We build pick-and-place machines and need a small pneumatic slide table cylinder for their short vertical axis.
It hangs by its base from a machine plate, with the tool at its lower end.

1. Volume is 6,000 a year. Factory cost should be no more than 65 euros, bought parts included.
2. Stroke is 10 mm. The fitter must be able to shorten it at the lower end by at least 4 mm, with hand tools and without dismantling.
3. It carries tools of 0.1 kg at 500 mm/s and of 1 kg at 210 mm/s. Both ends need cushioning within the unit.
4. At 0.5 MPa, at least 38 N of downward push must remain after friction. It must lift the 1 kg tool over the whole supply range.
5. Supply is filtered air at 0.2 to 0.7 MPa, with a proof pressure of 1.2 MPa. The machines work indoors at 5 to 60 °C.
6. Retracted and complete, it must fit within 60 mm along the stroke, 60 mm wide and 26 mm high, and weigh under 200 g.
7. The base takes two M4 screws 25 mm apart along the stroke. On the same line are two 3 mm locating pins 19 mm apart, the first 13 mm behind the front screw.
8. The tool bolts to the moving front face by two M4 screws 30 mm apart, with its mass centred between them. Light brackets go on top of the table, on four M3 screws at 25 by 20 mm.
9. Both air ports are M5 and lie on one long side. The opposite side takes our 4 mm round position switches, which must detect both ends of the stroke.
10. The maker machines small pneumatic parts. It has no hardening plant, and assembly is by hand with simple fixtures.

The designer's answer:

**Thrust within 26 mm of height**

I start with the push. To leave 38 N at 0.5 MPa with about a quarter lost to friction, I need some 50 N, or 100 mm² of piston. A single 10 mm bore gives 39 N and leaves 1 N for friction. A single 12 mm bore has the area, but its cover seat is 13 mm across. With 1.5 mm of wall below that seat, 1 mm above it, an 8 mm guide and a 4.5 mm roof, the slide comes out 28 mm high.

Two 8 mm bores side by side give 100.5 mm², so 50.3 N, and need only 9 mm seats. The slide is then 23 mm high. At a pitch of 17 mm they also leave a web for the two M4 mounting holes. With 4 mm rods the return area is 75.4 mm². At 0.2 MPa that lifts 15.1 N, against 10.7 N for the tool and an estimated 0.09 kg of moving parts.

The same moving mass sets the end blow. The light tool brings 0.19 × 0.5² / 2 = 0.024 J and the heavy one 1.09 × 0.21² / 2 = 0.024 J. I design the stops for 0.025 J.

**A stop that pulls to one side**

The lower stop must be adjustable, so a bumper inside the cylinder can't do the whole job. An M8 adjuster on the centre line would run into the mounting screws, and one on the switch side would cover the grooves. It goes on the port side, 27 mm from the centre line. The price is a yawing moment on the guide at every lower stop.

The adjuster carries a TPU tip 4.5 mm tall, with an estimated stiffness of 200 N/mm. The worst blow has the full push at 0.7 MPa and the moving weight behind it, 81 N together. Then 100x² = 25 + 81x, so the tip gives 1.05 mm and the force reaches 210 N. The tip can give 2.4 mm before steel meets steel. The yaw is 210 × 27 = 5.7 N m.

That moment chooses the guide. If the rods did the guiding, each would take half of it, and a 4 mm rod would see about 450 MPa. With 5 mm rods it is still about 230 MPa, and the lift at 0.2 MPa falls to 12.3 N, which leaves only 1.6 N for friction. Ball tracks cut into our own body would need hardening, which the maker doesn't have, and would strain the cost aim. So I buy a size 7 miniature ball guide with a long carriage, rated at 9 N m in yaw and 7.8 N m in pitch. The stop lies 10.5 mm above the pistons, which adds 70 × 10.5 = 0.74 N m of pitch. The sum 5.7/9 + 0.74/7.8 is 0.73, a margin of 1.4. Guide makers ask for at least 2 under shock. A throttled exhaust that balances the push cuts the blow to 100 N and gives 2.5. Resting on the stop, the margin is 2.9.

The 31 mm carriage keeps 2 mm of the 45 mm rail beyond it at each end of the stroke. The rail lies in a milled seat under three M2 screws. Four M2 screws hold the carriage, and a stainless gib under three set screws presses its steel part against a shoulder in the table.

A steel striker on the table meets the tip. An aluminium bracket on the body holds the adjuster, 7.5 mm out from its seat. The blow tips the bracket over its 8.5 mm width, so the two M3 screws share 210 × 7.5 / 4.25 = 370 N. It also twists the bracket by 210 × 10.2 = 2.1 N m, and what the seat's flanks bear of that has to be worked out. The bracket sits in a 0.5 mm deep seat and the striker has a key, so neither relies on screw grip alone.

**Two pistons, one table**

The guide alone must set the table's path. Rods bolted rigidly to the end plate would fight it, and hand assembly would never align all three. Each rod therefore ends in a flanged bush and a wide-headed screw that hold the plate between them, with 0.3 mm of play all round and 0.15 mm along the rod.

At the other end of each rod, a cold-headed stud clamps a brass piston and a brass magnet holder. The ring magnet sits loose on the holder, so the clamping load bypasses it. A small O-ring between piston and stud closes the leak path along the stud. TPU bumpers sit on both ends of the stack. The rear ones stop the return stroke against the back covers. If each gives about 0.5 mm, it takes 2 × (12.5 / 0.5 + 26) = 102 N, of which 76 N come through the rod. The front ones meet the front covers 0.3 mm after the stopper, so at full stroke they share its load. With the stroke shortened, the tip works alone.

**Closing and feeding the bores**

The body is an extrusion in 6063-T6. At 6,000 a year the die replaces much milling, because it forms both switch grooves and the pilot bores. The table starts as an extruded channel, and the bracket is a slice of extruded profile. The end plate and striker are milled from bar. Covers, pistons, magnet holders, bushes and the adjuster are turned, and bumpers and tip are moulded.

Each M5 port ends in a 2 mm drilling that crosses the bore next to it and breaks at least 1 mm into the other. One port feeds both pistons, and there is no cross-hole to plug. The rear 11 mm of each bore is opened to 8.5 mm or more. The piston seal, 8.4 mm across when free, passes the rear drilling unsqueezed at assembly and enters the bore by a 30° cone.

Covers are held by internal retaining rings, with 0.25 mm of end play so that the rings snap in. At proof pressure a back cover pushes on its ring with 63.6 mm² × 1.2 MPa = 76 N, and in a return blow with 102 N. Screwed covers would need threads where the walls are thinnest.

There is no wiring inside. The switches and their leads lie in the grooves, and the hoses stay still because the body does.

**Building and servicing**

Each piston stack goes in from the rear and gets its two covers, and the closed cylinder is leak tested before anything hides it. Rail, carriage and table follow, then the end plate with its bushes, and the stopper last. The rods have no flats. A split clamp grips their front 3 mm, which never reach the seal, while the joint screws are tightened. To change seals, the fitter shuts off the supply, props the tool and vents the air still held under the pistons, then takes off the end plate and removes the retaining rings.

To set the stroke, the fitter runs the lock nut back, turns the adjuster with a 4 mm key from the front and locks it again.

**Against the brief**

1. Cost: not costed, so the 65 euros stays open until all parts are quoted. The stock guide, extrusions, unplugged drillings and turned parts serve it.
2. Stroke 10 mm: met. It shortens by 5 mm, with 4 asked.
3. Tools and speeds: to be tested, above all the tip's stiffness, the return bumpers and the carriage's hold in the table. The guide's calculated margin is 1.4, and reaches 2.5 only with an exhaust throttle on the front port, which isn't in the model and must be added.
4. Push: 50.3 N leaves 12.3 N for friction. Lift at 0.2 MPa leaves 4.4 N, less what the check valve named below takes. A quarter lost to friction takes 3.8 N of it, and 0.01 MPa at the valve the rest. Unless friction proves lower, the bores must grow. Push and lift are to be tested.
5. Proof pressure and temperature: to be tested. TPU stiffness changes with temperature.
6. Size: met, at 53 × 54 × 23 mm against 60 × 60 × 26. Mass is estimated at 160 g against 200, to be weighed.
7. Base: met, with M4 threads 25 mm apart and 3 mm pin holes 19 mm apart in line, the first 13 mm behind the front thread.
8. Tool holes: met, with two M4 30 mm apart and four M3 at 25 × 20 mm.
9. Ports and switch grooves: met, with both M5 ports on one side and 4.2 mm grooves opposite. Switching at both ends is to be tested.
10. Maker's limits: met. The only hardened tracks are bought, and the floating joints suit hand assembly.

Some weak spots remain. The side stop loads the guide in yaw, and 1 kg at 500 mm/s is outside the rating. The guide's ratings need confirming with its supplier, since some long size 7 carriages carry only 4.8 N m and would fail. The soft tip lets the lower end position shift with air pressure, by about a quarter of a millimetre between 0.2 and 0.7 MPa when the stroke is shortened. The rail covers the mounting holes, so screws enter only from below. The front port's centre is 6 mm from the bracket, enough for a straight fitting up to 11 mm across but tight for an elbow. A hanging tool drops when the air is dumped, and I don't accept that with a hand under it. So the slide's instructions must require a pilot-operated check valve in the front port's line, close to the slide, with a manual vent for service. Like the 5/2 valve, it belongs to the machine's air circuit and not to the slide or its cost. The buyer has yet to agree to it, so this hazard isn't closed. The valve must work from 0.2 MPa, where each 0.01 MPa that it needs to open takes 0.75 N from the lift, so the lift is tested with the valve in the line. How long it holds 1 kg up against seal leakage has to be tested before release.

design.py (build123d, millimetres) builds the pieces and their assembly, and ends with product, the parts list, where each made piece names the folder of its shop programs. Its other words: bodies: what moves as one, the first standing still; joins: how the copies of a body hold; joints: a tree, each at 0 in the pose drawn; after: joints that move first; holds_by: the pair that keeps a setting, or hand, or load; flexible: thin and springy; stops: copies that meet at the end of a range; order: each copy with the way it comes from, and how far; show: about six seconds of the product at work; stands: false if it is held, hung or bolted down; mounted: what a wall, door or bench holds; part_of: the larger machine; yearly: how many are made in a year; spec: the ratings, loads, sizes and flows of such a product; drives: what moves each axis; tools: tool points with their payload. Part 1 of 2:

FILE: design.py
"""Twin-piston air slide table: bore 8, stroke 10, ball guide, rubber stopper at the extension end.

x runs from the base to the table top, y across the bores (sensor grooves at -y), z along the stroke.
The slide hangs by its base with the end plate lowest. Every x is a height above the base.
"""
from math import cos, radians, tan

from build123d import *


# ---- Main sizes
HEIGHT = 23
WIDTH = 40
STROKE = 10
OVERTRAVEL = 0.3  # the inner bumpers meet this far past the stopper
BORE = 8
BORE_X = 6
BORE_PITCH = 17
EDGE = 0.3  # broken edges and lead-ins
FINE_EDGE = 0.2
THREAD_MOUTH = 0.1  # how far a tapped hole's chamfer reaches past the thread
FIT = 0.05  # play of a turned or ground piece in a reamed or bored hole, taken off the shaft
MILLED_PLAY, MOULDED_PLAY = 0.1, 0.2  # of milled seats and keys, and of moulded pieces
DRILL_POINT = 140
PITCH = {2: 0.4, 2.5: 0.45, 3: 0.5, 4: 0.7, 5: 0.8, 8: 1}  # ISO metric; M8 is the fine thread
CAP_HEAD = {2: (3.8, 1.5), 3: (5.5, 2.5)}  # ISO 4762: head and key; the head is d high
CLEARANCE = {2: 2.4, 3: 3.4}
COUNTERBORE = {2: 4.2, 3: 6}

# ---- Body; z from its front face
BODY_LENGTH, BODY_HEIGHT = 45.5, 13
GROOVE_XS = (3.7, 9.1)  # C-slots for 4 mm round magnetic switches
GROOVE_D, GROOVE_MOUTH, GROOVE_DEPTH = 4.2, 3.4, 4.4
BEAD_TOP, BEAD_CROWN, BEAD_ROOT = 12, 0.3, 0.7  # the upper groove's lip is a round bead, set back from the side
SEAT_D = 9  # cover seats
FRONT_SEAT_DEPTH, REAR_SEAT_DEPTH = 10, 6.5
RELIEF_D, RELIEF_DEPTH, LEAD_ANGLE = 8.5, 11, 30  # the piston seal passes the rear drilling unsqueezed, and enters the bore by a cone
RING_LAND, RING_THICK, RING_GROOVE_D, RING_GROOVE_WIDTH = 1.2, 0.8, 9.4, 0.9  # groove to DIN 472 for a 9 bore
MOUNT_M, MOUNT_Z, MOUNT_PITCH = 4, 7, 25  # for M4 screws from below, tapped through to the rail's seat
DOWEL_PIN, DOWEL_DEPTH = 3, 3  # for ISO 2338 pins; once anodised, holes and slot are 3 +0.03/0
DOWEL_COAT_ROOM = 0.02  # they are cut so much larger, as the anodising closes them
DOWEL_PILOT_D, DOWEL_PILOT_DEPTH = 2.8, 3.5
DOWEL_OFFSET, DOWEL_PITCH, DOWEL_SLOT = 13, 19, 4  # from the first mounting hole
PORT_M, PORT_OFFSET, PORT_PITCH = 5, 10.5, 17.5  # M5x0.8 air ports, from the rear face
PORT_THREAD, PORT_DEPTH = 5.6, 6.8  # the tap's lead leaves full thread for a fitting's stud of 4
PASSAGE_D, PASSAGE_SHIFT = 2, 1  # each drilling lies off its port's centre, toward its own end of the body
FIXING_M, FIXING_XS, FIXING_THREAD, FIXING_DEPTH = 3, (3.3, 9.3), 4.8, 5.6  # stopper and end mounting
END_FIXING_Y = 17
RAIL_SEAT_DEPTH, TROUGH_WIDTH = 1, 18  # the rail's seat lies in a trough that clears the carriage
BRACKET_SEAT_DEPTH = 0.5

# ---- Guide: a bought miniature ball guide of size 7 with a long carriage, to the sizes of the THK SRS7N
GUIDE_HEIGHT = 8  # from the rail's foot to the carriage's top
RAIL_LENGTH, RAIL_WIDTH, RAIL_HEIGHT = 45, 7, 4.7
RAIL_SCREW_Z, RAIL_SCREW_PITCH, RAIL_COUNTERBORE_DEPTH = 11, 15, 2.3
GUIDE_M, RAIL_SCREW_LENGTH, RAIL_THREAD, RAIL_HOLE_DEPTH = 2, 6, 4.4, 5.1
BALL_D, BALL_DROP, GUIDE_GAP, BALL_PLAY = 1.5, 1.3, 0.2, 0.02
CARRIAGE_Z = 29  # its middle, from the table's front face
CARRIAGE_LENGTH, CARRIAGE_STEEL, CARRIAGE_WIDTH, CARRIAGE_HEIGHT = 31, 21, 17, 6.7  # over its seals, and its steel part alone
CARRIAGE_PITCH_Y, CARRIAGE_PITCH_Z, CARRIAGE_THREAD, CARRIAGE_HOLE_DEPTH = 12, 13, 2.3, 3
CARRIAGE_SCREW_LENGTH, CARRIAGE_COUNTERBORE_DEPTH = 4, 2.5
CAP_INSET, END_SEAL_THICK, GREASE_D, GREASE_DROP = 0.2, 0.8, 1.2, 1.6  # its end caps, seals and grease holes
END_SCREW_D, END_SCREW_HEAD, END_SCREW_X = 2.2, 1, 14.2
GIB_LENGTH, GIB_WIDTH, GIB_THICK, GIB_STEP, GIB_SEAT_DEPTH = 35.5, 5, 6.5, 2.5, 0.6

# ---- Table; z from its front face
TABLE_LENGTH, TABLE_GAP, TABLE_BEVEL = 46, 0.5, 0.8
SET_M, SET_X, SET_Z, SET_PITCH, SET_MOUTH = 4, 16, 24, 15, 0.15
SET_LENGTH, SET_KEY, SET_COUNTERSINK_D = 5, 2, 2.8  # ISO 4026
ROOF = 4.5  # over the carriage
SLOT_WIDTH = 10  # over the rail
POCKET_Z, POCKET_NEAR_Y, POCKET_FAR_Y, POCKET_R = 12, -15.5, 12, 2.1  # for carriage and gib
GIB_SLOT_Z = 4  # the pocket runs on so far for the gib's heel
TABLE_THREAD, TABLE_HOLE_DEPTH = 6.2, 7  # for the screws of end plate and striker
TOOL_M, TOOL_PITCH_Z, TOOL_PITCH_Y = 3, 25, 20  # tooling holes

# ---- End plate; z from its front face
PLATE_THICK, PLATE_HEIGHT, PLATE_DROP, PLATE_GAP = 6, 21.5, 0.5, 1.5
PLATE_WIDTH = 39
PLATE_TOP_R, PLATE_FOOT_R, PLATE_EDGE = 1, 0.6, 0.4
TONGUE_HEIGHT, TONGUE_WIDTH = 0.6, 2.8  # pilots the plate in the table's slot, above the rail's end
SCREW_X = 16.5  # height of the plate's screws, the striker's screws and the adjuster
PLATE_M, PLATE_SCREW_LENGTH, PLATE_SCREW_PITCH, PLATE_COUNTERBORE_DEPTH = 3, 8, 16, 3.2
PLATE_TOOL_M, PLATE_TOOL_PITCH = 4, 30

# ---- Floating joints
JOINT_FLANGE_D, JOINT_FLANGE = 8.5, 1
JOINT_HEAD_D, JOINT_NECK_D = 7, 4.6
JOINT_FLOAT, JOINT_END_PLAY = 0.3, 0.15  # across and along the rod
JOINT_COUNTERBORE_DEPTH, JOINT_HEAD, JOINT_SCREW_LENGTH, JOINT_PLAIN = 2.6, 2.2, 9, 3
SOCKET_KEY, SOCKET_DEPTH = 2, 1.2  # in joint screws and piston studs

# ---- Piston groups and covers
ROD_D, ROD_LENGTH = 4, 27.5
ROD_M, ROD_THREAD, ROD_HOLE_DEPTH, SHANK_HOLE_D = 2.5, 5.5, 6.5, 2.6
ROD_TAPER = 0.8  # leads the rod seal on
HOLDER_D, HOLDER_FLANGE = 7.6, 1
MAGNET_D, MAGNET_BORE, MAGNET_THICK, MAGNET_PLAY = 7.5, 5, 2, 0.1
PISTON_D, PISTON_LENGTH, PISTON_GROOVE_D, PISTON_GROOVE_WIDTH = 7.9, 3.5, 5, 1.5
PISTON_SEAL_D, PISTON_SEAL_WIDTH = 8.4, 1.2  # free sizes
STUD_LENGTH, STUD_PLAIN, STUD_COLLAR_D, STUD_COLLAR = 11, 5.5, 4.8, 0.8
STUD_SEAL_CORD, GLAND_D, GLAND_DEPTH, GLAND_EDGE = 0.8, 3.7, 1.2, 0.1  # O-ring 2.5 x 0.8 between stud and piston
BUMPER_D, BUMPER_THICK = 6.8, 3
CUSHION_LIP, CUSHION_GRIP = 0.9, 0.3  # bumpers and tip: the lip that is stretched onto its neck
VENT_WIDTH, VENT_DEPTH = 1, 0.4  # let the air in under a seated bumper
NOSE_D = 7.8  # of the covers, inside the bore
COVER_PLAY, FLANGE_EDGE = 0.25, 0.1  # end play that lets the retaining ring snap in, and the chamfer that clears the seat's corner
ORING_BORE, ORING_CORD, ORING_GROOVE_D, ORING_GROOVE_WIDTH, ORING_LAND = 7, 1, 7.4, 1.4, 1.5
ROD_SEAL_D, ROD_SEAL_WIDTH, ROD_SEAL_LIP = 7, 2, 0.2  # U-ring 4 x 7 x 2
SEAL_MOUTH_D, SEAL_LAND, SEAL_GROOVE_WIDTH = 5.4, 1, 2.4
RING_BORE, RING_OPENING, RING_LUG_D, RING_LUG_R, RING_EYE_D = 7.4, 30, 2, 3.4, 0.9

# ---- Extension stopper, on the far side
BRACKET_THICK, BRACKET_HEIGHT, BRACKET_REACH, BRACKET_FOOT_X = 8.5, 21.5, 14, 0.5
BRACKET_LEG, BRACKET_STEP_X, BRACKET_BEVEL, STOPPER_CLEAR = 10, 12.3, 1.5, 0.5
STOPPER_SCREW_LENGTH = 14
ADJUSTER_M, ADJUSTER_LENGTH, ADJUSTER_Y, ADJUSTMENT = 8, 21.5, 27, 5  # M8x1; the length includes the tip
ADJUSTER_SETBACK = 1.5  # behind the retracted plate's face, so that wide tooling clears it while the bumpers give
ADJUSTER_KEY, ADJUSTER_SOCKET, ADJUSTER_PILOT = 4, 4, 5
TIP_D, TIP_THICK = 6.5, 4.5  # about 200 N/mm; it can give 2.4 before steel meets steel
BARB_NECK_D, BARB_D, BARB_LENGTH, BARB_LEAD = 3, 3.6, 1, 0.6  # on the adjuster's end, for the tip
NUT_FLATS, NUT_THICK = 11, 4
STRIKER_LENGTH, STRIKER_HEIGHT, STRIKER_REACH = 14.5, 8, 12
STRIKER_SCREW_PITCH, STRIKER_COUNTERBORE_DEPTH, KEY_WIDTH, KEY_DEPTH = 7, 3.3, 2, 0.8

# ---- Worked out
SIDE = WIDTH / 2
BORE_YS = (-BORE_PITCH / 2, BORE_PITCH / 2)
MOUNT_ZS = (MOUNT_Z, MOUNT_Z + MOUNT_PITCH)
DOWEL_D = DOWEL_PIN + DOWEL_COAT_ROOM
DOWEL_Z = MOUNT_Z + DOWEL_OFFSET
PORT_ZS = (BODY_LENGTH - PORT_OFFSET - PORT_PITCH, BODY_LENGTH - PORT_OFFSET)  # retract, extend
PASSAGE_ZS = (PORT_ZS[0] - PASSAGE_SHIFT, PORT_ZS[1] + PASSAGE_SHIFT)
PASSAGE_DEPTH = SIDE - BORE_YS[0] - BORE / 2 + PASSAGE_D / 2
LEAD_LENGTH = (RELIEF_D - BORE) / 2 / tan(radians(LEAD_ANGLE))
TABLE_X = BODY_HEIGHT + TABLE_GAP
CEILING = HEIGHT - ROOF
RAIL_X = CEILING - GUIDE_HEIGHT
RAIL_TOP = RAIL_X + RAIL_HEIGHT
TROUGH_X = RAIL_X + RAIL_SEAT_DEPTH
RAIL_SCREW_ZS = tuple(RAIL_SCREW_Z + k * RAIL_SCREW_PITCH for k in range(3))
BALL_X = RAIL_TOP - BALL_DROP
BALL_ROWS = [(BALL_X, side * (RAIL_WIDTH + GUIDE_GAP) / 2) for side in (-1, 1)]
CARRIAGE_HOLES = [(y * CARRIAGE_PITCH_Y / 2, z * CARRIAGE_PITCH_Z / 2) for y in (-1, 1) for z in (-1, 1)]  # z from its middle
DATUM_Y = CARRIAGE_WIDTH / 2
DATUM_ZS = (CARRIAGE_Z - CARRIAGE_STEEL / 2, CARRIAGE_Z + CARRIAGE_STEEL / 2)
LAND_Y = -DATUM_Y - GIB_STEP
SET_ZS = (SET_Z - SET_PITCH, SET_Z, SET_Z + SET_PITCH)
TOOL_HOLES = [(y * TOOL_PITCH_Y / 2, CARRIAGE_Z + z * TOOL_PITCH_Z / 2) for y in (-1, 1) for z in (-1, 1)]
PLATE_TOP = HEIGHT - PLATE_DROP
PLATE_SCREW_YS = (-PLATE_SCREW_PITCH / 2, PLATE_SCREW_PITCH / 2)
PLATE_TOOL_YS = (-PLATE_TOOL_PITCH / 2, PLATE_TOOL_PITCH / 2)
JOINT_NECK = PLATE_THICK - JOINT_COUNTERBORE_DEPTH + JOINT_END_PLAY
CUSHION_NECK = CUSHION_LIP + MOULDED_PLAY
STUD_HEAD = CUSHION_NECK + STUD_COLLAR
HOLDER_HUB_D, HOLDER_HUB = MAGNET_BORE - MAGNET_PLAY, MAGNET_THICK + MAGNET_PLAY
COVER_Z = RING_LAND + RING_THICK  # from the body's ends to the covers
ROD_Z = JOINT_FLANGE - PLATE_GAP  # this and the next three: retracted, from the body's front face
HOLDER_Z = ROD_Z + ROD_LENGTH
PISTON_Z = HOLDER_Z + HOLDER_FLANGE + HOLDER_HUB
STUD_Z = PISTON_Z + PISTON_LENGTH
FRONT_COVER_LENGTH = HOLDER_Z - BUMPER_THICK - STROKE - OVERTRAVEL - COVER_Z
BACK_COVER_LENGTH = BODY_LENGTH - COVER_Z - STUD_Z - BUMPER_THICK
FRONT_FLANGE = FRONT_SEAT_DEPTH - COVER_Z - COVER_PLAY
BACK_FLANGE = REAR_SEAT_DEPTH - COVER_Z - COVER_PLAY
FRONT_ORING_Z = FRONT_FLANGE - ORING_LAND - ORING_GROOVE_WIDTH / 2
BACK_ORING_Z = BACK_FLANGE - ORING_LAND - ORING_GROOVE_WIDTH / 2
BRACKET_Y = SIDE - BRACKET_SEAT_DEPTH
BRACKET_SEAT_Z = ADJUSTER_SETBACK + ADJUSTMENT + NUT_THICK - PLATE_THICK - PLATE_GAP
BRACKET_Z = BRACKET_SEAT_Z + BRACKET_THICK / 2
ADJUSTER_THREAD = ADJUSTER_LENGTH - TIP_THICK
ADJUSTER_STEEL = ADJUSTER_THREAD + CUSHION_NECK + BARB_LENGTH
ADJUSTER_LEAD = (ADJUSTER_M - TIP_D) / 2
STRIKER_Z = ADJUSTER_SETBACK + ADJUSTER_LENGTH + STROKE + STRIKER_LENGTH / 2 - PLATE_THICK  # its middle, from the table's front face
STRIKER_SCREW_ZS = (-STRIKER_SCREW_PITCH / 2, STRIKER_SCREW_PITCH / 2)

# ---- Places in the product
PLATE_AT = 0
TABLE_AT = PLATE_AT + PLATE_THICK
BODY_AT = TABLE_AT + PLATE_GAP
CARRIAGE_AT = TABLE_AT + CARRIAGE_Z
ADJUSTER_AT = PLATE_AT + ADJUSTER_SETBACK

UP = (Align.CENTER, Align.CENTER, Align.MIN)
DOWN = (Align.CENTER, Align.CENTER, Align.MAX)
X, Y, Z = Vector(1, 0, 0), Vector(0, 1, 0), Vector(0, 0, 1)


def facing(way, *points):
    """Places on a face whose outward normal is way."""
    return [Plane(point, z_dir=way).location for point in points]


def drilled(d, depth, mouth=FINE_EDGE, point=DRILL_POINT):
    """The room of a hole along -z, with its chamfered mouth and the drill's point."""
    with BuildPart() as hole:
        with BuildSketch(Plane.XZ):
            rim = [(d / 2 + mouth, 0), (d / 2, -mouth)] if mouth else [(d / 2, 0)]
            Polygon((0, -depth - d / 2 / tan(radians(point / 2))), (d / 2, -depth), *rim[::-1], (0, 0), align=None)
        revolve(axis=Axis.Z)
    return hole.part


def tapped(m, thread, depth=None, mouth=THREAD_MOUTH, point=DRILL_POINT):
    """The room of a tapped hole along -z; with a depth it is blind, and the core drill runs on so far."""
    with BuildPart() as hole:
        add(drilled(m, thread, mouth, 180))
        if depth:
            add(drilled(m - PITCH[m], depth, 0, point))
    return hole.part


def counterbored(d, bore_d, bore_depth, depth):
    """The room of a counterbored through hole along -z."""
    with BuildPart() as hole:
        add(drilled(bore_d, bore_depth, FINE_EDGE, 180))
        Cylinder(d / 2, depth, align=DOWN)
    return hole.part


def dowel_hole():
    """The room of a reamed hole along -z, with its pilot."""
    with BuildPart() as hole:
        add(drilled(DOWEL_D, DOWEL_DEPTH, point=180))
        Cylinder(DOWEL_PILOT_D / 2, DOWEL_PILOT_DEPTH, align=DOWN)
    return hole.part


def ring(outer, inner, width):
    """A plain ring about z, centred on the origin: the room of a groove."""
    with BuildPart() as band:
        Cylinder(outer / 2, width)
        Hole(inner / 2)
    return band.part


def hexagon(flats, depth):
    """The room of a hexagon socket along -z."""
    with BuildPart() as socket:
        with BuildSketch():
            RegularPolygon(flats / 2, 6, major_radius=False)
        extrude(amount=-depth)
    return socket.part


def rims(part, *zs):
    """The outer edges of the faces that lie across z at these heights."""
    return [edge for face in part.faces().filter_by(Plane.XY) if any(abs(face.center().Z - z) < 1e-6 for z in zs) for edge in face.outer_wire().edges()]


def long_edges(part, *places):
    """The edges that run along z through these (x, y)."""
    return [edge for edge in part.edges().filter_by(Axis.Z) if any(abs(edge.center().X - x) + abs(edge.center().Y - y) < 1e-6 for x, y in places)]


# ---- Sections that are extruded
def body_outline():
    with BuildSketch() as outline:
        Rectangle(BODY_HEIGHT, WIDTH, align=(Align.MIN, Align.CENTER))
        chamfer(outline.vertices(), EDGE)
    return outline.sketch


def sensor_grooves():
    """What the two switch grooves and the bead take out of the body's near side."""
    lip = GROOVE_XS[1] + GROOVE_MOUTH / 2
    with BuildSketch() as grooves:
        for x in GROOVE_XS:
            with Locations((x, GROOVE_DEPTH - GROOVE_D / 2 - SIDE)):
                Circle(GROOVE_D / 2)
                Rectangle(GROOVE_MOUTH, GROOVE_DEPTH - GROOVE_D / 2, align=(Align.CENTER, Align.MAX))
            with Locations((x, -SIDE)):
                Trapezoid(GROOVE_MOUTH + 2 * EDGE, EDGE, 45, align=(Align.CENTER, Align.MIN))
        with BuildLine():
            Polyline((lip, BEAD_ROOT - SIDE), (lip, -SIDE), (BEAD_TOP, -SIDE), (BEAD_TOP, BEAD_ROOT - SIDE))
            ThreePointArc((BEAD_TOP, BEAD_ROOT - SIDE), ((lip + BEAD_TOP) / 2, BEAD_CROWN - SIDE), (lip, BEAD_ROOT - SIDE))
        make_face()
    return grooves.sketch


def table_outline():
    with BuildSketch() as outline:
        with Locations((TABLE_X, 0)):
            Rectangle(HEIGHT - TABLE_X, WIDTH, align=(Align.MIN, Align.CENTER))
        chamfer(outline.vertices().group_by(Axis.X)[-1], TABLE_BEVEL)
        chamfer(outline.vertices().group_by(Axis.X)[0], EDGE)
    return outline.sketch


def plate_outline():
    with BuildSketch() as outline:
        with Locations((PLATE_TOP, 0)):
            Rectangle(PLATE_HEIGHT, PLATE_WIDTH, align=(Align.MAX, Align.CENTER))
        fillet(outline.vertices().group_by(Axis.X)[-1], PLATE_TOP_R)
        fillet(outline.vertices().group_by(Axis.X)[0], PLATE_FOOT_R)
    return outline.sketch


def tongue_outline():
    with BuildSketch() as outline:
        with Locations((CEILING - FIT, 0)):
            RectangleRounded(TONGUE_WIDTH, SLOT_WIDTH - MILLED_PLAY, PLATE_TOP_R, align=(Align.MAX, Align.CENTER))
    return outline.sketch


def bracket_outline():
    top, out, inner = BRACKET_FOOT_X + BRACKET_HEIGHT, SIDE + BRACKET_REACH, SIDE + STOPPER_CLEAR
    with BuildSketch() as outline:
        Polygon((BRACKET_FOOT_X, BRACKET_Y), (BRACKET_STEP_X, BRACKET_Y), (BRACKET_STEP_X + inner - BRACKET_Y, inner), (top, inner), (top, out),
                (BRACKET_STEP_X, out), (BRACKET_STEP_X, BRACKET_Y + BRACKET_LEG), (BRACKET_FOOT_X, BRACKET_Y + BRACKET_LEG), align=None)
        chamfer(outline.vertices().group_by(Axis.Y)[-1], BRACKET_BEVEL)
    return outline.sketch


def pocket_outline():
    """The table's pocket, as (y, z), open to the rear: a datum shoulder stands in its far side, and a slot for the gib's heel runs on at the near side."""
    rear = TABLE_LENGTH + 2 * POCKET_R
    with BuildSketch() as outline:
        Polygon((POCKET_NEAR_Y, rear), (POCKET_NEAR_Y, GIB_SLOT_Z), (LAND_Y, GIB_SLOT_Z), (LAND_Y, POCKET_Z), (POCKET_FAR_Y, POCKET_Z), (POCKET_FAR_Y, DATUM_ZS[0]),
                (DATUM_Y, DATUM_ZS[0]), (DATUM_Y, DATUM_ZS[1]), (POCKET_FAR_Y, DATUM_ZS[1]), (POCKET_FAR_Y, rear), align=None)
        fillet(outline.vertices().group_by(Axis.X)[-1].sort_by(Axis.Y)[:-1], POCKET_R)
        fillet(outline.vertices().group_by(Axis.Y)[0], POCKET_R)
    return outline.sketch


def carriage_outline(inset):
    """The carriage's section astride the rail; its end caps and seals lie inside it by inset."""
    with BuildSketch() as outline:
        with Locations((CEILING - CARRIAGE_HEIGHT, 0)):
            Rectangle(CARRIAGE_HEIGHT - inset, CARRIAGE_WIDTH - 2 * inset, align=(Align.MIN, Align.CENTER))
        chamfer(outline.vertices(), EDGE)
        with Locations((RAIL_TOP + GUIDE_GAP, 0)):
            Rectangle(RAIL_HEIGHT, RAIL_WIDTH + 2 * GUIDE_GAP, align=(Align.MAX, Align.CENTER), mode=Mode.SUBTRACT)
        with Locations(*BALL_ROWS):
            Circle(BALL_D / 2)
    return outline.sketch


# ---- Body, table and end plate
def make_body():
    with BuildPart() as body:
        extrude(body_outline(), BODY_LENGTH)
        chamfer(rims(body, 0, BODY_LENGTH), EDGE)
        extrude(sensor_grooves(), BODY_LENGTH, dir=Z, mode=Mode.SUBTRACT)
        # Two through bores, each end with a cover seat and a ring groove
        with Locations(*facing(-Z, *[(BORE_X, y, FRONT_SEAT_DEPTH) for y in BORE_YS])):
            add(drilled(BORE, BODY_LENGTH, FINE_EDGE, 180), mode=Mode.SUBTRACT)
        for way, z, seat in ((-Z, 0, FRONT_SEAT_DEPTH), (Z, BODY_LENGTH, REAR_SEAT_DEPTH)):
            with Locations(*facing(way, *[(BORE_X, y, z) for y in BORE_YS])):
                add(drilled(SEAT_D, seat, EDGE, 180), mode=Mode.SUBTRACT)
                with Locations((0, 0, -RING_LAND - RING_GROOVE_WIDTH / 2)):
                    Cylinder(RING_GROOVE_D / 2, RING_GROOVE_WIDTH, mode=Mode.SUBTRACT)
        # Relief round the rear drilling, and the piston seal's lead-in ahead of it
        with Locations(*[(BORE_X, y, BODY_LENGTH - RELIEF_DEPTH) for y in BORE_YS]):
            Cylinder(RELIEF_D / 2, RELIEF_DEPTH, align=UP, mode=Mode.SUBTRACT)
            Cone(BORE / 2, RELIEF_D / 2, LEAD_LENGTH, align=DOWN, mode=Mode.SUBTRACT)
        # Ports, with room for straight fittings and throttles up to 11 across; the drilling under each crosses the far bore and feeds the near one too
        with Locations(*facing(Y, *[(BORE_X, SIDE, z) for z in PORT_ZS])):
            add(tapped(PORT_M, PORT_THREAD, PORT_DEPTH, point=180), mode=Mode.SUBTRACT)
        with Locations(*facing(Y, *[(BORE_X, SIDE, z) for z in PASSAGE_ZS])):
            add(drilled(PASSAGE_D, PASSAGE_DEPTH, 0), mode=Mode.SUBTRACT)
        # Trough for the carriage, and the rail's seat, whose flanks locate it and back up its screws' grip
        for x, width in ((TROUGH_X, TROUGH_WIDTH), (RAIL_X, RAIL_WIDTH + FIT)):
            with Locations((x, 0, 0)):
                Box(BODY_HEIGHT - x, width, BODY_LENGTH, align=(Align.MIN, Align.CENTER, Align.MIN), mode=Mode.SUBTRACT)
        chamfer(long_edges(body, *[(TROUGH_X, side * (RAIL_WIDTH + FIT) / 2) for side in (-1, 1)]), EDGE)
        with Locations(*facing(X, *[(RAIL_X, 0, z) for z in RAIL_SCREW_ZS])):
            add(tapped(GUIDE_M, RAIL_THREAD, RAIL_HOLE_DEPTH), mode=Mode.SUBTRACT)
        # Mounting from below and from the rear, with a dowel hole and a slot
        # The stock rail covers the two mounting holes, so they take no screws from above
        with Locations(*facing(-X, *[(0, 0, z) for z in MOUNT_ZS])):
            add(tapped(MOUNT_M, RAIL_X), mode=Mode.SUBTRACT)
        with Locations(*facing(-X, (0, 0, DOWEL_Z))):
            add(dowel_hole(), mode=Mode.SUBTRACT)
        with BuildSketch(Plane.YZ):
            with Locations((0, DOWEL_Z + DOWEL_PITCH)):
                SlotOverall(DOWEL_SLOT, DOWEL_D, rotation=90)
        extrude(amount=DOWEL_DEPTH, mode=Mode.SUBTRACT)
        with Locations(*facing(Z, *[(x, END_FIXING_Y, BODY_LENGTH) for x in FIXING_XS])):
            add(tapped(FIXING_M, FIXING_THREAD, FIXING_DEPTH), mode=Mode.SUBTRACT)
        # Seat of the stopper bracket, whose flanks locate it and back up its screws' grip
        with Locations((0, BRACKET_Y, BRACKET_Z)):
            Box(BODY_HEIGHT, BRACKET_SEAT_DEPTH, BRACKET_THICK + MILLED_PLAY, align=(Align.MIN, Align.MIN, Align.CENTER), mode=Mode.SUBTRACT)
        with Locations(*facing(Y, *[(x, BRACKET_Y, BRACKET_Z) for x in FIXING_XS])):
            add(tapped(FIXING_M, FIXING_THREAD, FIXING_DEPTH), mode=Mode.SUBTRACT)
    return body.part


def make_table():
    with BuildPart() as table:
        extrude(table_outline(), TABLE_LENGTH)
        chamfer(rims(table, 0, TABLE_LENGTH), FINE_EDGE)
        # Slot over the rail, and the pocket for carriage and gib
        with BuildSketch(Plane.YZ.offset(TABLE_X)):
            add(pocket_outline())
            Rectangle(SLOT_WIDTH, TABLE_LENGTH, align=(Align.CENTER, Align.MIN))
        extrude(amount=CEILING - TABLE_X, mode=Mode.SUBTRACT)
        chamfer(long_edges(table, (TABLE_X, DATUM_Y)), EDGE)
        # Three set screws in the near wall
        with Locations(*facing(-Y, *[(SET_X, -SIDE, z) for z in SET_ZS])):
            add(tapped(SET_M, SIDE + POCKET_NEAR_Y, mouth=SET_MOUTH), mode=Mode.SUBTRACT)
        # Top: tooling holes, dowel hole and the carriage's screws
        with Locations(*facing(X, *[(HEIGHT, y, z) for y, z in TOOL_HOLES])):
            add(tapped(TOOL_M, ROOF), mode=Mode.SUBTRACT)
        with Locations(*facing(X, (HEIGHT, 0, CARRIAGE_Z))):
            add(dowel_hole(), mode=Mode.SUBTRACT)
        with Locations(*facing(X, *[(HEIGHT, y, CARRIAGE_Z + z) for y, z in CARRIAGE_HOLES])):
            add(counterbored(CLEARANCE[GUIDE_M], COUNTERBORE[GUIDE_M], CARRIAGE_COUNTERBORE_DEPTH, ROOF), mode=Mode.SUBTRACT)
        # Front: the end plate's screws
        with Locations(*facing(-Z, *[(SCREW_X, y, 0) for y in PLATE_SCREW_YS])):
            add(tapped(PLATE_M, TABLE_THREAD, TABLE_HOLE_DEPTH), mode=Mode.SUBTRACT)
        # Far wall: the striker's keyway and screws
        with Locations((TABLE_X, SIDE, STRIKER_Z)):
            Box(HEIGHT - TABLE_X, KEY_DEPTH + FINE_EDGE, KEY_WIDTH, align=(Align.MIN, Align.MAX, Align.CENTER), mode=Mode.SUBTRACT)
        with Locations(*facing(Y, *[(SCREW_X, SIDE, STRIKER_Z + z) for z in STRIKER_SCREW_ZS])):
            add(tapped(FIXING_M, TABLE_THREAD, TABLE_HOLE_DEPTH), mode=Mode.SUBTRACT)
    return table.part


def make_end_plate():
    with BuildPart() as plate:
        extrude(plate_outline(), PLATE_THICK)
        chamfer(rims(plate, 0, PLATE_THICK), PLATE_EDGE)
        with BuildSketch(Plane.XY.offset(PLATE_THICK)):
            add(tongue_outline())
        extrude(amount=TONGUE_HEIGHT)
        chamfer(rims(plate, PLATE_THICK + TONGUE_HEIGHT), EDGE)
        # Floating joints, table screws and tooling holes
        with Locations(*facing(-Z, *[(BORE_X, y, 0) for y in BORE_YS])):
            add(counterbored(JOINT_NECK_D + 2 * JOINT_FLOAT, JOINT_HEAD_D + 2 * JOINT_FLOAT, JOINT_COUNTERBORE_DEPTH, PLATE_THICK), mode=Mode.SUBTRACT)
        with Locations(*facing(-Z, *[(SCREW_X, y, 0) for y in PLATE_SCREW_YS])):
            add(counterbored(CLEARANCE[PLATE_M], COUNTERBORE[PLATE_M], PLATE_COUNTERBORE_DEPTH, PLATE_THICK), mode=Mode.SUBTRACT)
        with Locations(*facing(-Z, *[(SCREW_X, y, 0) for y in PLATE_TOOL_YS])):
            add(tapped(PLATE_TOOL_M, PLATE_THICK, mouth=FINE_EDGE), mode=Mode.SUBTRACT)
    return plate.part


def make_gib():
    """A strap clamp. The front set screw holds its heel on the table's land; under the other two,
    its toe presses the carriage's steel part against the datum shoulder. y from the toe's face, z from its middle."""
    with BuildPart() as gib:
        with Locations((0, -GIB_STEP, 0)):
            Box(GIB_WIDTH, GIB_THICK - GIB_STEP, GIB_LENGTH, align=(Align.CENTER, Align.MAX, Align.CENTER))
        with Locations((0, 0, CARRIAGE_Z - SET_Z)):
            Box(GIB_WIDTH, GIB_STEP, CARRIAGE_STEEL, align=(Align.CENTER, Align.MAX, Align.CENTER))
        with Locations(*facing(-Y, *[(0, -GIB_THICK, z - SET_Z) for z in SET_ZS])):
            Cylinder(SET_M / 2, GIB_SEAT_DEPTH, align=DOWN, mode=Mode.SUBTRACT)
    return gib.part


# ---- Cylinder
def make_rod():
    """Its front 3 mm never reach the seal: a split clamp grips it there while the joint screw is turned."""
    radius = (ROD_D - FIT) / 2
    with BuildPart() as rod:
        Cylinder(radius, ROD_LENGTH, align=UP)
        chamfer(rims(rod, 0), ROD_TAPER, FINE_EDGE, reference=rod.faces().filter_by(GeomType.CYLINDER)[0])
        chamfer(rims(rod, ROD_LENGTH), FINE_EDGE)
        with Locations(*facing(-Z, (0, 0, 0)), *facing(Z, (0, 0, ROD_LENGTH))):
            add(tapped(ROD_M, ROD_THREAD, ROD_HOLE_DEPTH, mouth=0), mode=Mode.SUBTRACT)
    return rod.part


def make_magnet_holder():
    """Its hub carries the stud's pull past the magnet, and closes the piston's gland."""
    length = HOLDER_FLANGE + HOLDER_HUB
    with BuildPart() as holder:
        Cylinder(HOLDER_D / 2, HOLDER_FLANGE, align=UP)
        Cylinder(HOLDER_HUB_D / 2, length, align=UP)
        chamfer(rims(holder, 0, length), FINE_EDGE)
        with Locations((0, 0, length)):
            add(drilled(SHANK_HOLE_D, length, GLAND_EDGE), mode=Mode.SUBTRACT)
    return holder.part


def make_piston():
    with BuildPart() as piston:
        Cylinder(PISTON_D / 2, PISTON_LENGTH, align=UP)
        chamfer(rims(piston, 0, PISTON_LENGTH), EDGE)
        with Locations((0, 0, PISTON_LENGTH / 2)):
            add(ring(BORE, PISTON_GROOVE_D, PISTON_GROOVE_WIDTH), mode=Mode.SUBTRACT)
        with Locations((0, 0, PISTON_LENGTH)):
            add(drilled(SHANK_HOLE_D, PISTON_LENGTH), mode=Mode.SUBTRACT)
        # Gland of the O-ring that shuts the way along the stud from one chamber to the other
        with Locations(*facing(-Z, (0, 0, 0))):
            add(drilled(GLAND_D, GLAND_DEPTH, GLAND_EDGE, 180), mode=Mode.SUBTRACT)
    return piston.part


def socket_screw(d, length, head_d, head, key, socket):
    """A socket head screw: the origin lies under the head, the shank points to -z."""
    with BuildPart() as screw:
        Cylinder(head_d / 2, head, align=UP)
        Cylinder(d / 2, length, align=DOWN)
        chamfer(rims(screw, head, -length), d / 10)
        with Locations((0, 0, head)):
            add(hexagon(key, socket), mode=Mode.SUBTRACT)
    return screw.part


def make_piston_stud():
    """The rod's second, carbon steel piece: its neck clamps piston and holder to the rod, and its collar traps the rear bumper."""
    with BuildPart() as stud:
        Cylinder(ROD_M / 2, STUD_LENGTH, align=DOWN)
        Cylinder(ROD_D / 2, CUSHION_NECK, align=UP)
        with Locations((0, 0, CUSHION_NECK)):
            Cylinder(STUD_COLLAR_D / 2, STUD_COLLAR, align=UP)
        chamfer(rims(stud, STUD_HEAD, -STUD_LENGTH), ROD_M / 10)
        with Locations((0, 0, STUD_HEAD)):
            add(hexagon(SOCKET_KEY, SOCKET_DEPTH), mode=Mode.SUBTRACT)
    return stud.part


def cushion(d, thick, neck_d, collar_d):
    """A soft ring that is struck from +z. Its lip grips a neck, and the collar over the lip lies deep in a recess."""
    with BuildPart() as pad:
        Cylinder(d / 2, thick, align=UP)
        chamfer(rims(pad, thick), FINE_EDGE)
        with Locations((0, 0, thick)):
            CounterBoreHole((neck_d - CUSHION_GRIP) / 2, (collar_d + MOULDED_PLAY) / 2, thick - CUSHION_LIP)
    return pad.part


def make_bumper():
    with BuildPart() as bumper:
        add(cushion(BUMPER_D, BUMPER_THICK, ROD_D, STUD_COLLAR_D))
        with Locations((0, 0, BUMPER_THICK)):
            with PolarLocations(BUMPER_D / 2, 3):
                Box(BUMPER_D, VENT_WIDTH, VENT_DEPTH, align=DOWN, mode=Mode.SUBTRACT)
    return bumper.part


def cover_blank(flange, length, oring_z):
    """z from the face that bears on the retaining ring."""
    with BuildPart() as cover:
        Cylinder((SEAT_D - FIT) / 2, flange, align=UP)
        chamfer(rims(cover, flange), FLANGE_EDGE)
        Cylinder(NOSE_D / 2, length, align=UP)
        chamfer(rims(cover, 0), FINE_EDGE)
        chamfer(rims(cover, length), EDGE)
        with Locations((0, 0, oring_z)):
            add(ring(SEAT_D, ORING_GROOVE_D, ORING_GROOVE_WIDTH), mode=Mode.SUBTRACT)
    return cover.part


def make_front_cover():
    with BuildPart() as cover:
        add(cover_blank(FRONT_FLANGE, FRONT_COVER_LENGTH, FRONT_ORING_Z))
        with Locations(*facing(Z, (0, 0, FRONT_COVER_LENGTH))):
            add(drilled(ROD_D, FRONT_COVER_LENGTH, point=180), mode=Mode.SUBTRACT)
        with Locations(*facing(-Z, (0, 0, 0))):
            add(drilled(SEAL_MOUTH_D, SEAL_LAND, point=180), mode=Mode.SUBTRACT)
        with Locations((0, 0, SEAL_LAND)):
            Cylinder(ROD_SEAL_D / 2, SEAL_GROOVE_WIDTH, align=UP, mode=Mode.SUBTRACT)
    return cover.part


def make_back_cover():
    return cover_blank(BACK_FLANGE, BACK_COVER_LENGTH, BACK_ORING_Z)


def make_floating_joint():
    """z from the flange's face on the end plate."""
    with BuildPart() as joint:
        Cylinder(JOINT_FLANGE_D / 2, JOINT_FLANGE, align=UP)
        Cylinder(JOINT_NECK_D / 2, JOINT_NECK, align=DOWN)
        chamfer(rims(joint, JOINT_FLANGE, -JOINT_NECK), EDGE)
        with Locations(*facing(-Z, (0, 0, -JOINT_NECK))):
            add(drilled(SHANK_HOLE_D, JOINT_NECK + JOINT_FLANGE, EDGE), mode=Mode.SUBTRACT)
    return joint.part


def make_joint_screw():
    return socket_screw(ROD_M, JOINT_SCREW_LENGTH, JOINT_HEAD_D, JOINT_HEAD, SOCKET_KEY, SOCKET_DEPTH)


# ---- Stopper
def make_stopper_bracket():
    """z from its middle."""
    with BuildPart() as bracket:
        extrude(bracket_outline(), BRACKET_THICK / 2, both=True)
        chamfer(rims(bracket, -BRACKET_THICK / 2, BRACKET_THICK / 2), FINE_EDGE)
        with Locations(*facing(-Z, (SCREW_X, ADJUSTER_Y, -BRACKET_THICK / 2)), *facing(Z, (SCREW_X, ADJUSTER_Y, BRACKET_THICK / 2))):
            add(tapped(ADJUSTER_M, BRACKET_THICK / 2), mode=Mode.SUBTRACT)
        with Locations(*facing(Y, *[(x, BRACKET_Y + BRACKET_LEG, 0) for x in FIXING_XS])):
            add(drilled(CLEARANCE[FIXING_M], BRACKET_LEG, 0), mode=Mode.SUBTRACT)
    return bracket.part


def make_striker():
    """y from its face on the table, x and z from its middle."""
    with BuildPart() as striker:
        Box(STRIKER_HEIGHT, STRIKER_REACH, STRIKER_LENGTH, align=(Align.CENTER, Align.MIN, Align.CENTER))
        chamfer(striker.faces().sort_by(Axis.Y)[-1].edges(), PLATE_EDGE)
        Box(STRIKER_HEIGHT, KEY_DEPTH, KEY_WIDTH - MILLED_PLAY, align=(Align.CENTER, Align.MAX, Align.CENTER))
        chamfer(striker.faces().sort_by(Axis.Y)[0].edges(), EDGE)
        with Locations((TABLE_X - SCREW_X, STOPPER_CLEAR, 0)):  # relief that clears the body
            Box(STRIKER_HEIGHT, STRIKER_REACH, STRIKER_LENGTH, align=(Align.MAX, Align.MAX, Align.CENTER), mode=Mode.SUBTRACT)
        with Locations(*facing(Y, *[(0, STRIKER_REACH, z) for z in STRIKER_SCREW_ZS])):
            add(counterbored(CLEARANCE[FIXING_M], COUNTERBORE[FIXING_M], STRIKER_COUNTERBORE_DEPTH, STRIKER_REACH), mode=Mode.SUBTRACT)
    return striker.part


def make_adjuster():
    """z from the socket end."""
    with BuildPart() as adjuster:
        Cylinder(ADJUSTER_M / 2, ADJUSTER_THREAD, align=UP)
        chamfer(rims(adjuster, 0, ADJUSTER_THREAD), ADJUSTER_LEAD)
        Cylinder(BARB_NECK_D / 2, ADJUSTER_STEEL, align=UP)
        with Locations((0, 0, ADJUSTER_STEEL)):
            Cylinder(BARB_D / 2, BARB_LENGTH, align=DOWN)
        chamfer(rims(adjuster, ADJUSTER_STEEL), BARB_LEAD)
        with Locations(*facing(-Z, (0, 0, 0))):
            add(drilled(ADJUSTER_KEY, ADJUSTER_PILOT, PLATE_EDGE), mode=Mode.SUBTRACT)
        with Locations((0, 0, ADJUSTER_SOCKET)):
            add(hexagon(ADJUSTER_KEY + FIT, ADJUSTER_SOCKET), mode=Mode.SUBTRACT)
    return adjuster.part


def make_adjuster_tip():
    """z from the adjuster's shoulder."""
    return cushion(TIP_D, TIP_THICK, BARB_NECK_D, BARB_D)


# ---- Bought parts
def make_rail():
    """The guide's fixed part; z from its front end."""
    with BuildPart() as rail:
        with BuildSketch() as section:
            with Locations((RAIL_X, 0)):
                Rectangle(RAIL_HEIGHT, RAIL_WIDTH, align=(Align.MIN, Align.CENTER))
            chamfer(section.vertices(), FINE_EDGE)
            with Locations(*BALL_ROWS):
                Circle(BALL_D / 2 + BALL_PLAY, mode=Mode.SUBTRACT)
        extrude(amount=RAIL_LENGTH)
        with Locations(*facing(X, *[(RAIL_TOP, 0, z) for z in RAIL_SCREW_ZS])):
            add(counterbored(CLEARANCE[GUIDE_M], COUNTERBORE[GUIDE_M], RAIL_COUNTERBORE_DEPTH, RAIL_HEIGHT), mode=Mode.SUBTRACT)
    return rail.part


def make_carriage():
    """The guide's moving part: a steel body, and at each end a ball return cap and a seal under two screws; z from its middle."""
    end = CARRIAGE_LENGTH / 2
    with BuildPart() as carriage:
        extrude(carriage_outline(0), CARRIAGE_STEEL / 2, both=True)
        extrude(carriage_outline(CAP_INSET), end - END_SEAL_THICK, both=True)
        extrude(carriage_outline(2 * CAP_INSET), end, both=True)
        with Locations(*facing(X, *[(CEILING, y, z) for y, z in CARRIAGE_HOLES])):
            add(tapped(GUIDE_M, CARRIAGE_THREAD, CARRIAGE_HOLE_DEPTH), mode=Mode.SUBTRACT)
        for way in (-1, 1):
            with Locations(*facing(way * Z, (CEILING - GREASE_DROP, 0, way * end))):
                Cylinder(GREASE_D / 2, END_SEAL_THICK, align=DOWN, mode=Mode.SUBTRACT)
            with Locations(*facing(way * Z, *[(END_SCREW_X, side * CARRIAGE_PITCH_Y / 2, way * end) for side in (-1, 1)])):
                add(socket_screw(END_SCREW_D / 2, END_SEAL_THICK, END_SCREW_D, END_SCREW_HEAD, END_SCREW_D / 2, END_SCREW_HEAD / 2))
    return carriage.part


def make_cap_screw(m, length):
    head_d, key = CAP_HEAD[m]
    return socket_screw(m, length, head_d, m, key, 0.55 * m)


def make_set_screw():
    """ISO 4026, flat point; its socket is countersunk."""
    with BuildPart() as screw:
        Cylinder(SET_M / 2, SET_LENGTH, align=DOWN)
        chamfer(rims(screw, 0, -SET_LENGTH), 0.12 * SET_M)
        add(hexagon(SET_KEY, 0.4 * SET_M), mode=Mode.SUBTRACT)
        add(drilled(SET_KEY, 0.4 * SET_M, (SET_COUNTERSINK_D - SET_KEY) / 2, 180), mode=Mode.SUBTRACT)
    return screw.part


def make_lock_nut():
    """The small thin nut that is sold for M8x1 stoppers and shock absorbers."""
    corner = NUT_FLATS / 2 / cos(radians(30))
    with BuildPart() as nut:
        Cylinder(corner, NUT_THICK, align=UP)
        chamfer(rims(nut, 0, NUT_THICK), corner - NUT_FLATS / 2 + FIT)
        with Locations((0, 0, NUT_THICK)):
            add(hexagon(NUT_FLATS, NUT_THICK), mode=Mode.INTERSECT)
        Hole(ADJUSTER_M / 2)
    return nut.part


def make_magnet():
    return ring(MAGNET_D, MAGNET_BORE, MAGNET_THICK)


def make_o_ring(bore, cord):
    with BuildPart() as o_ring:
        Torus((bore + cord) / 2, cord / 2)
    return o_ring.part


def make_piston_seal():
    """A narrow ring with a round crown."""
    with BuildPart() as seal:
        with BuildSketch(Plane.XZ) as section:
            with Locations((PISTON_GROOVE_D / 2, 0)):
                Rectangle((PISTON_SEAL_D - PISTON_GROOVE_D) / 2, PISTON_SEAL_WIDTH, align=(Align.MIN, Align.CENTER))
            fillet(section.vertices().group_by(Axis.X)[-1], PISTON_SEAL_WIDTH / 2 - FIT)
        revolve(axis=Axis.Z)
    return seal.part


def make_rod_seal():
    """A U-ring, heel on z = 0, whose lips open toward the pressure."""
    inner, outer, lip, top = ROD_D / 2, ROD_SEAL_D / 2, ROD_SEAL_LIP, ROD_SEAL_WIDTH
    with BuildPart() as seal:
        with BuildSketch(Plane.XZ):
            Polygon((inner, 0), (outer, 0), (outer, top / 2), (outer + lip, top), (outer - lip, top), ((inner + outer) / 2, top / 2),
                    (inner + lip, top), (inner - lip, top), (inner, top / 2), align=None)
        revolve(axis=Axis.Z)
    return seal.part


def make_retaining_ring():
    """For a DIN 472 groove; its low lugs clear the rod."""
    with BuildPart() as clip:
        with BuildSketch():
            Circle(RING_GROOVE_D / 2)
            Circle(RING_BORE / 2, mode=Mode.SUBTRACT)
            spread = SEAT_D * tan(radians(RING_OPENING))
            Polygon((0, 0), (SEAT_D, -spread), (SEAT_D, spread), align=None, mode=Mode.SUBTRACT)
            with PolarLocations(RING_LUG_R, 2, -RING_OPENING, 2 * RING_OPENING, endpoint=True):
                Circle(RING_LUG_D / 2)
                Circle(RING_EYE_D / 2, mode=Mode.SUBTRACT)
        extrude(amount=RING_THICK / 2, both=True)
    return clip.part


if __name__ == "__main__":
    FLIP = Rot(180, 0, 0)

    def in_bores(z, turn=Rot()):
        """One place in each bore, z from the body's front face."""
        return [Pos(BORE_X, y, BODY_AT + z) * turn for y in BORE_YS]

    ring_z = RING_LAND + RING_THICK / 2
    set_screw_y = -DATUM_Y - GIB_THICK + GIB_SEAT_DEPTH - SET_LENGTH

    rod, holder, magnet, piston, piston_seal, stud = make_rod(), make_magnet_holder(), make_magnet(), make_piston(), make_piston_seal(), make_piston_stud()
    bumper, front_cover, back_cover, rod_seal, o_ring, clip = make_bumper(), make_front_cover(), make_back_cover(), make_rod_seal(), make_o_ring(ORING_BORE, ORING_CORD), make_retaining_ring()
    rail_screw, carriage_screw = make_cap_screw(GUIDE_M, RAIL_SCREW_LENGTH), make_cap_screw(GUIDE_M, CARRIAGE_SCREW_LENGTH)
    plate_screw, stopper_screw = make_cap_screw(PLATE_M, PLATE_SCREW_LENGTH), make_cap_screw(FIXING_M, STOPPER_SCREW_LENGTH)
    joint, joint_screw, set_screw, stud_seal = make_floating_joint(), make_joint_screw(), make_set_screw(), make_o_ring(ROD_M, STUD_SEAL_CORD)

    assembly = Compound(children=[
        Location((0, 0, BODY_AT)) * make_body(),  # Body-1
        Location((0, 0, TABLE_AT)) * make_table(),  # Table-1
        Location((0, 0, PLATE_AT)) * make_end_plate(),  # End plate-1
        *[place * plate_screw for place in facing(-Z, *[(SCREW_X, y, PLATE_AT + PLATE_COUNTERBORE_DEPTH) for y in PLATE_SCREW_YS])],  # Plate screw
        Location((0, 0, BODY_AT)) * make_rail(),  # Rail-1
        *[place * rail_screw for place in facing(X, *[(RAIL_TOP - RAIL_COUNTERBORE_DEPTH, 0, BODY_AT + z) for z in RAIL_SCREW_ZS])],  # Rail screw
        Location((0, 0, CARRIAGE_AT)) * make_carriage(),  # Carriage-1
        *[place * carriage_screw for place in facing(X, *[(HEIGHT - CARRIAGE_COUNTERBORE_DEPTH, y, CARRIAGE_AT + z) for y, z in CARRIAGE_HOLES])],  # Carriage screw
        Location((SET_X, -DATUM_Y, TABLE_AT + SET_Z)) * make_gib(),  # Gib-1
        *[place * set_screw for place in facing(-Y, *[(SET_X, set_screw_y, TABLE_AT + z) for z in SET_ZS])],  # Set screw
        *[place * rod for place in in_bores(ROD_Z)],  # Rod
        *[place * holder for place in in_bores(HOLDER_Z)],  # Magnet holder
        *[place * magnet for place in in_bores(HOLDER_Z + HOLDER_FLANGE + MAGNET_THICK / 2)],  # Magnet
        *[place * piston for place in in_bores(PISTON_Z)],  # Piston
        *[place * piston_seal for place in in_bores(PISTON_Z + PISTON_LENGTH / 2)],  # Piston seal
        *[place * stud for place in in_bores(STUD_Z)],  # Piston stud
        *[place * stud_seal for place in in_bores(PISTON_Z + GLAND_DEPTH / 2)],  # Stud seal
        *[place * bumper for place in in_bores(HOLDER_Z, FLIP) + in_bores(STUD_Z)],  # Bumper
        *[place * front_cover for place in in_bores(COVER_Z)],  # Front cover
        *[place * rod_seal for place in in_bores(COVER_Z + SEAL_LAND)],  # Rod seal
        *[place * back_cover for place in in_bores(BODY_LENGTH - COVER_Z, FLIP)],  # Back cover
        *[place * o_ring for place in in_bores(COVER_Z + FRONT_ORING_Z) + in_bores(BODY_LENGTH - COVER_Z - BACK_ORING_Z)],  # O-ring
        *[place * clip for place in in_bores(ring_z) + in_bores(BODY_LENGTH - ring_z)],  # Retaining ring
        *[place * joint for place in in_bores(-PLATE_GAP)],  # Floating joint
        *[place * joint_screw for place in in_bores(-PLATE_GAP - JOINT_NECK, FLIP)],  # Joint screw
        Location((0, 0, BODY_AT + BRACKET_Z)) * make_stopper_bracket(),  # Stopper bracket-1
        *[place * stopper_screw for place in facing(Y, *[(x, BRACKET_Y + BRACKET_LEG, BODY_AT + BRACKET_Z) for x in FIXING_XS])],  # Stopper screw
        Location((SCREW_X, SIDE, TABLE_AT + STRIKER_Z)) * make_striker(),  # Striker-1
        *[place * stopper_screw for place in facing(Y, *[(SCREW_X, SIDE + STRIKER_REACH - STRIKER_COUNTERBORE_DEPTH, TABLE_AT + STRIKER_Z + z) for z in STRIKER_SCREW_ZS])],  # Stopper screw
        Location((SCREW_X, ADJUSTER_Y, ADJUSTER_AT)) * make_adjuster(),  # Adjuster-1
        Location((SCREW_X, ADJUSTER_Y, ADJUSTER_AT + ADJUSTER_THREAD)) * make_adjuster_tip(),  # Adjuster tip-1
        Location((SCREW_X, ADJUSTER_Y, BODY_AT + BRACKET_SEAT_Z - NUT_THICK)) * make_lock_nut(),  # Lock nut-1
    ])


def copies(name, *numbers):
    return [f"{name}-{n}" for n in numbers]


def put(names, way=None, travel=15):
    return {"put": names, "from": list(way), "travel": travel} if way is not None else {"put": names}


def thread(male, m, start, end):
    return {"male": male, "d": m, "pitch": PITCH[m], "from": list(start), "to": list(end)}


def piston_group(n):
    return {"group": f"piston {n}", "steps": [
        put([f"Piston stud-{n}"]), put([f"Bumper-{n + 2}"], -Z),
        *[put([f"{name}-{n}"], -Z) for name in ("Piston", "Piston seal", "Stud seal", "Magnet", "Magnet holder", "Rod")], put([f"Bumper-{n}"], -Z, 35)]}


ANODISED = "anodised aluminium"
GUIDE = "miniature linear ball guide THK SRS7N, rail 45: stainless, caged balls, end seals, light preload"
TURNS = 360 * ADJUSTMENT / PITCH[ADJUSTER_M]
product = {
    "name": "Air slide table, bore 8, stroke 10, with extension stopper",
    "yearly": 6000,
    "pieces": {
        "Body": {"folder": "body", "material": "aluminium 6063-T6", "finish": ANODISED},
        "Table": {"folder": "table", "material": "aluminium 6063-T6", "finish": ANODISED},
        "End plate": {"folder": "end_plate", "material": "aluminium 6061-T6", "finish": ANODISED},
        "Gib": {"folder": "gib", "material": "stainless steel 304", "finish": "stainless steel"},
        "Rod": {"folder": "rod", "material": "stainless steel 303", "finish": "stainless steel",
                "threads": [thread(False, ROD_M, (0, 0, 0), (0, 0, ROD_THREAD)), thread(False, ROD_M, (0, 0, ROD_LENGTH), (0, 0, ROD_LENGTH - ROD_THREAD))]},
        "Piston stud": {"folder": "piston_stud", "material": "cold-heading steel C10C", "finish": "zinc steel", "threads": [thread(True, ROD_M, (0, 0, -STUD_PLAIN), (0, 0, -STUD_LENGTH))]},
        "Piston": {"folder": "piston", "material": "brass C360", "finish": "brass"},
        "Magnet holder": {"folder": "magnet_holder", "material": "brass C360", "finish": "brass"},
        "Bumper": {"folder": "bumper", "material": "TPU", "finish": "#d9b45a plastic"},  # 85 Shore A
        "Front cover": {"folder": "front_cover", "material": "aluminium 6061-T6", "finish": ANODISED},
        "Back cover": {"folder": "back_cover", "material": "brass C360", "finish": "brass"},
        "Floating joint": {"folder": "floating_joint", "material": "free-cutting steel 11SMnPb30", "finish": "nickel"},
        "Joint screw": {"folder": "joint_screw", "material": "cold-heading steel C10C", "finish": "nickel", "threads": [thread(True, ROD_M, (0, 0, -JOINT_PLAIN), (0, 0, -JOINT_SCREW_LENGTH))]},
        "Stopper bracket": {"folder": "stopper_bracket", "material": "aluminium 6061-T6", "finish": ANODISED,
                            "threads": [thread(False, ADJUSTER_M, (SCREW_X, ADJUSTER_Y, -BRACKET_THICK / 2), (SCREW_X, ADJUSTER_Y, BRACKET_THICK / 2))]},
        "Striker": {"folder": "striker", "material": "steel C45", "finish": "nickel"},
        "Adjuster": {"folder": "adjuster", "material": "free-cutting steel 11SMnPb30", "finish": "nickel", "threads": [thread(True, ADJUSTER_M, (0, 0, 0), (0, 0, ADJUSTER_THREAD))]},
        "Adjuster tip": {"folder": "adjuster_tip", "material": "TPU", "finish": "#d9b45a plastic"},  # 85 Shore A
        # The guide's static ratings are 2.3 kN, 9 N m of yaw and roll, and 7.8 N m of pitch. The stopper acts 27 beside the thrust and 10.5 above it.
        # Resting on it at 0.7 MPa with 1 kg hanging asks 2.2 N m of yaw and 0.75 of pitch: safety 2.9. The rated blow against a throttled
        # exhaust asks 2.7 N m of yaw: safety 2.5. With the whole push behind that blow it is 5.7 N m: safety 1.4.
        "Rail": {"bought": GUIDE, "material": "stainless steel 440C", "finish": "stainless steel", "grams": 11},
        "Carriage": {"bought": GUIDE, "material": "stainless steel 440C", "finish": "stainless steel", "grams": 12,
                     "threads": [thread(False, GUIDE_M, (CEILING, y, z), (CEILING - CARRIAGE_THREAD, y, z)) for y, z in CARRIAGE_HOLES]},
        "Rail screw": {"bought": "ISO4762 M2x6"},
        "Carriage screw": {"bought": "ISO4762 M2x4"},
        "Plate screw": {"bought": "ISO4762 M3x8"},
        "Stopper screw": {"bought": "ISO4762 M3x14"},
        "Set screw": {"bought": "ISO4026 M4x5", "finish": "stainless steel"},
        "O-ring": {"bought": "ORING 7x1", "material": "rubber NBR"},
        "Stud seal": {"bought": "ORING 2.5x0.8", "material": "rubber NBR"},
        "Piston seal": {"bought": "pneumatic piston seal 8 x 5 x 1.2, NBR 70", "material": "rubber NBR", "finish": "black rubber", "grams": 0.05},
        "Rod seal": {"bought": "pneumatic rod lip seal 4 x 7 x 2, NBR 70", "material": "rubber NBR", "finish": "black rubber", "grams": 0.05},
        "Magnet": {"bought": "ring magnet NdFeB 7.5 x 5 x 2, axial", "material": "NdFeB", "finish": "nickel", "grams": 0.37},
        "Retaining ring": {"bought": "internal circlip 9 x 0.8 with low lugs", "material": "spring steel", "finish": "blackened steel", "grams": 0.15, "flexible": True},
        "Lock nut": {"bought": "thin nut for stoppers, M8x1, 11 across flats", "material": "mild steel S235", "finish": "nickel", "grams": 1.7,
                     "threads": [thread(False, ADJUSTER_M, (0, 0, 0), (0, 0, NUT_THICK))]},
    },
    "bodies": {
        "body": ["Body-1"],
        "table": ["Table-1", "End plate-1", "Carriage-1", "Gib-1", "Striker-1", *copies("Stopper screw", 3, 4), *copies("Set screw", 1, 2, 3),
                  *[copy for name in ("Carriage screw", "Bumper") for copy in copies(name, 1, 2, 3, 4)],
                  *[copy for name in ("Plate screw", "Floating joint", "Joint screw", "Rod", "Magnet holder", "Magnet", "Piston", "Piston seal", "Piston stud", "Stud seal") for copy in copies(name, 1, 2)]],
        "adjuster": ["Adjuster-1", "Adjuster tip-1"],
        "lock nut": ["Lock nut-1"],
    },
    # Each bumper is captive besides: the front one on its rod, the rear one under the stud's collar.
    # The piston studs also have permanent thread locker and all screws a removable one, which are listed as no joins
    "joins": [["Adjuster tip-1", "Adjuster-1", "snap"],
              *[[f"Bumper-{n}", f"Rod-{n}", "press"] for n in (1, 2)],
              *[[f"Bumper-{n + 2}", f"Piston stud-{n}", "press"] for n in (1, 2)]],
    "joints": [
        {"name": "stroke", "type": "slide", "on": "body", "moves": "table", "at": [BALL_X, 0, CARRIAGE_AT], "axis": [0, 0, -1], "range": [0, STROKE]},
        # The stopper is set by hand: the nut is run back, the adjuster is screwed in by up to 5, and the nut locks it again.
        # These two ranges are those of use: the threads run on past them
        {"name": "stopper setting", "type": "screw", "on": "body", "moves": "adjuster", "at": [SCREW_X, ADJUSTER_Y, BODY_AT + BRACKET_Z], "axis": [0, 0, 1],
         "pitch": PITCH[ADJUSTER_M], "range": [0, TURNS], "after": {"lock nut": -TURNS}, "holds_by": ["Lock nut-1", "Stopper bracket-1"]},
        {"name": "lock nut", "type": "screw", "on": "adjuster", "moves": "lock nut", "at": [SCREW_X, ADJUSTER_Y, BODY_AT], "axis": [0, 0, 1],
         "pitch": PITCH[ADJUSTER_M], "range": [-TURNS, 0], "holds_by": ["Lock nut-1", "Stopper bracket-1"]},
    ],
    "stops": [{"joint": "stroke", "at": 0, "between": ["Bumper-3", "Back cover-1"]},
              {"joint": "stroke", "at": STROKE, "between": ["Striker-1", "Adjuster tip-1"]},
              {"joint": "lock nut", "at": 0, "between": ["Lock nut-1", "Stopper bracket-1"]}],
    # Supply: air at 0.2 to 0.7 MPa from the machine's 5/2 valve; the rear port extends, the front port retracts. There is no electric part.
    # As on all such slides, the stops' rated energy of 0.025 J limits speed and payload together: 500 mm/s with 0.1 kg, 210 mm/s with 1 kg.
    "drives": [{"joint": "stroke", "by": ["Body-1", "Piston-1"], "rated": 51, "peak": 71, "speed": 500, "brake": False}],
    "tools": [{"on": "End plate-1", "at": [SCREW_X, 0, PLATE_AT], "payload_kg": 1}],
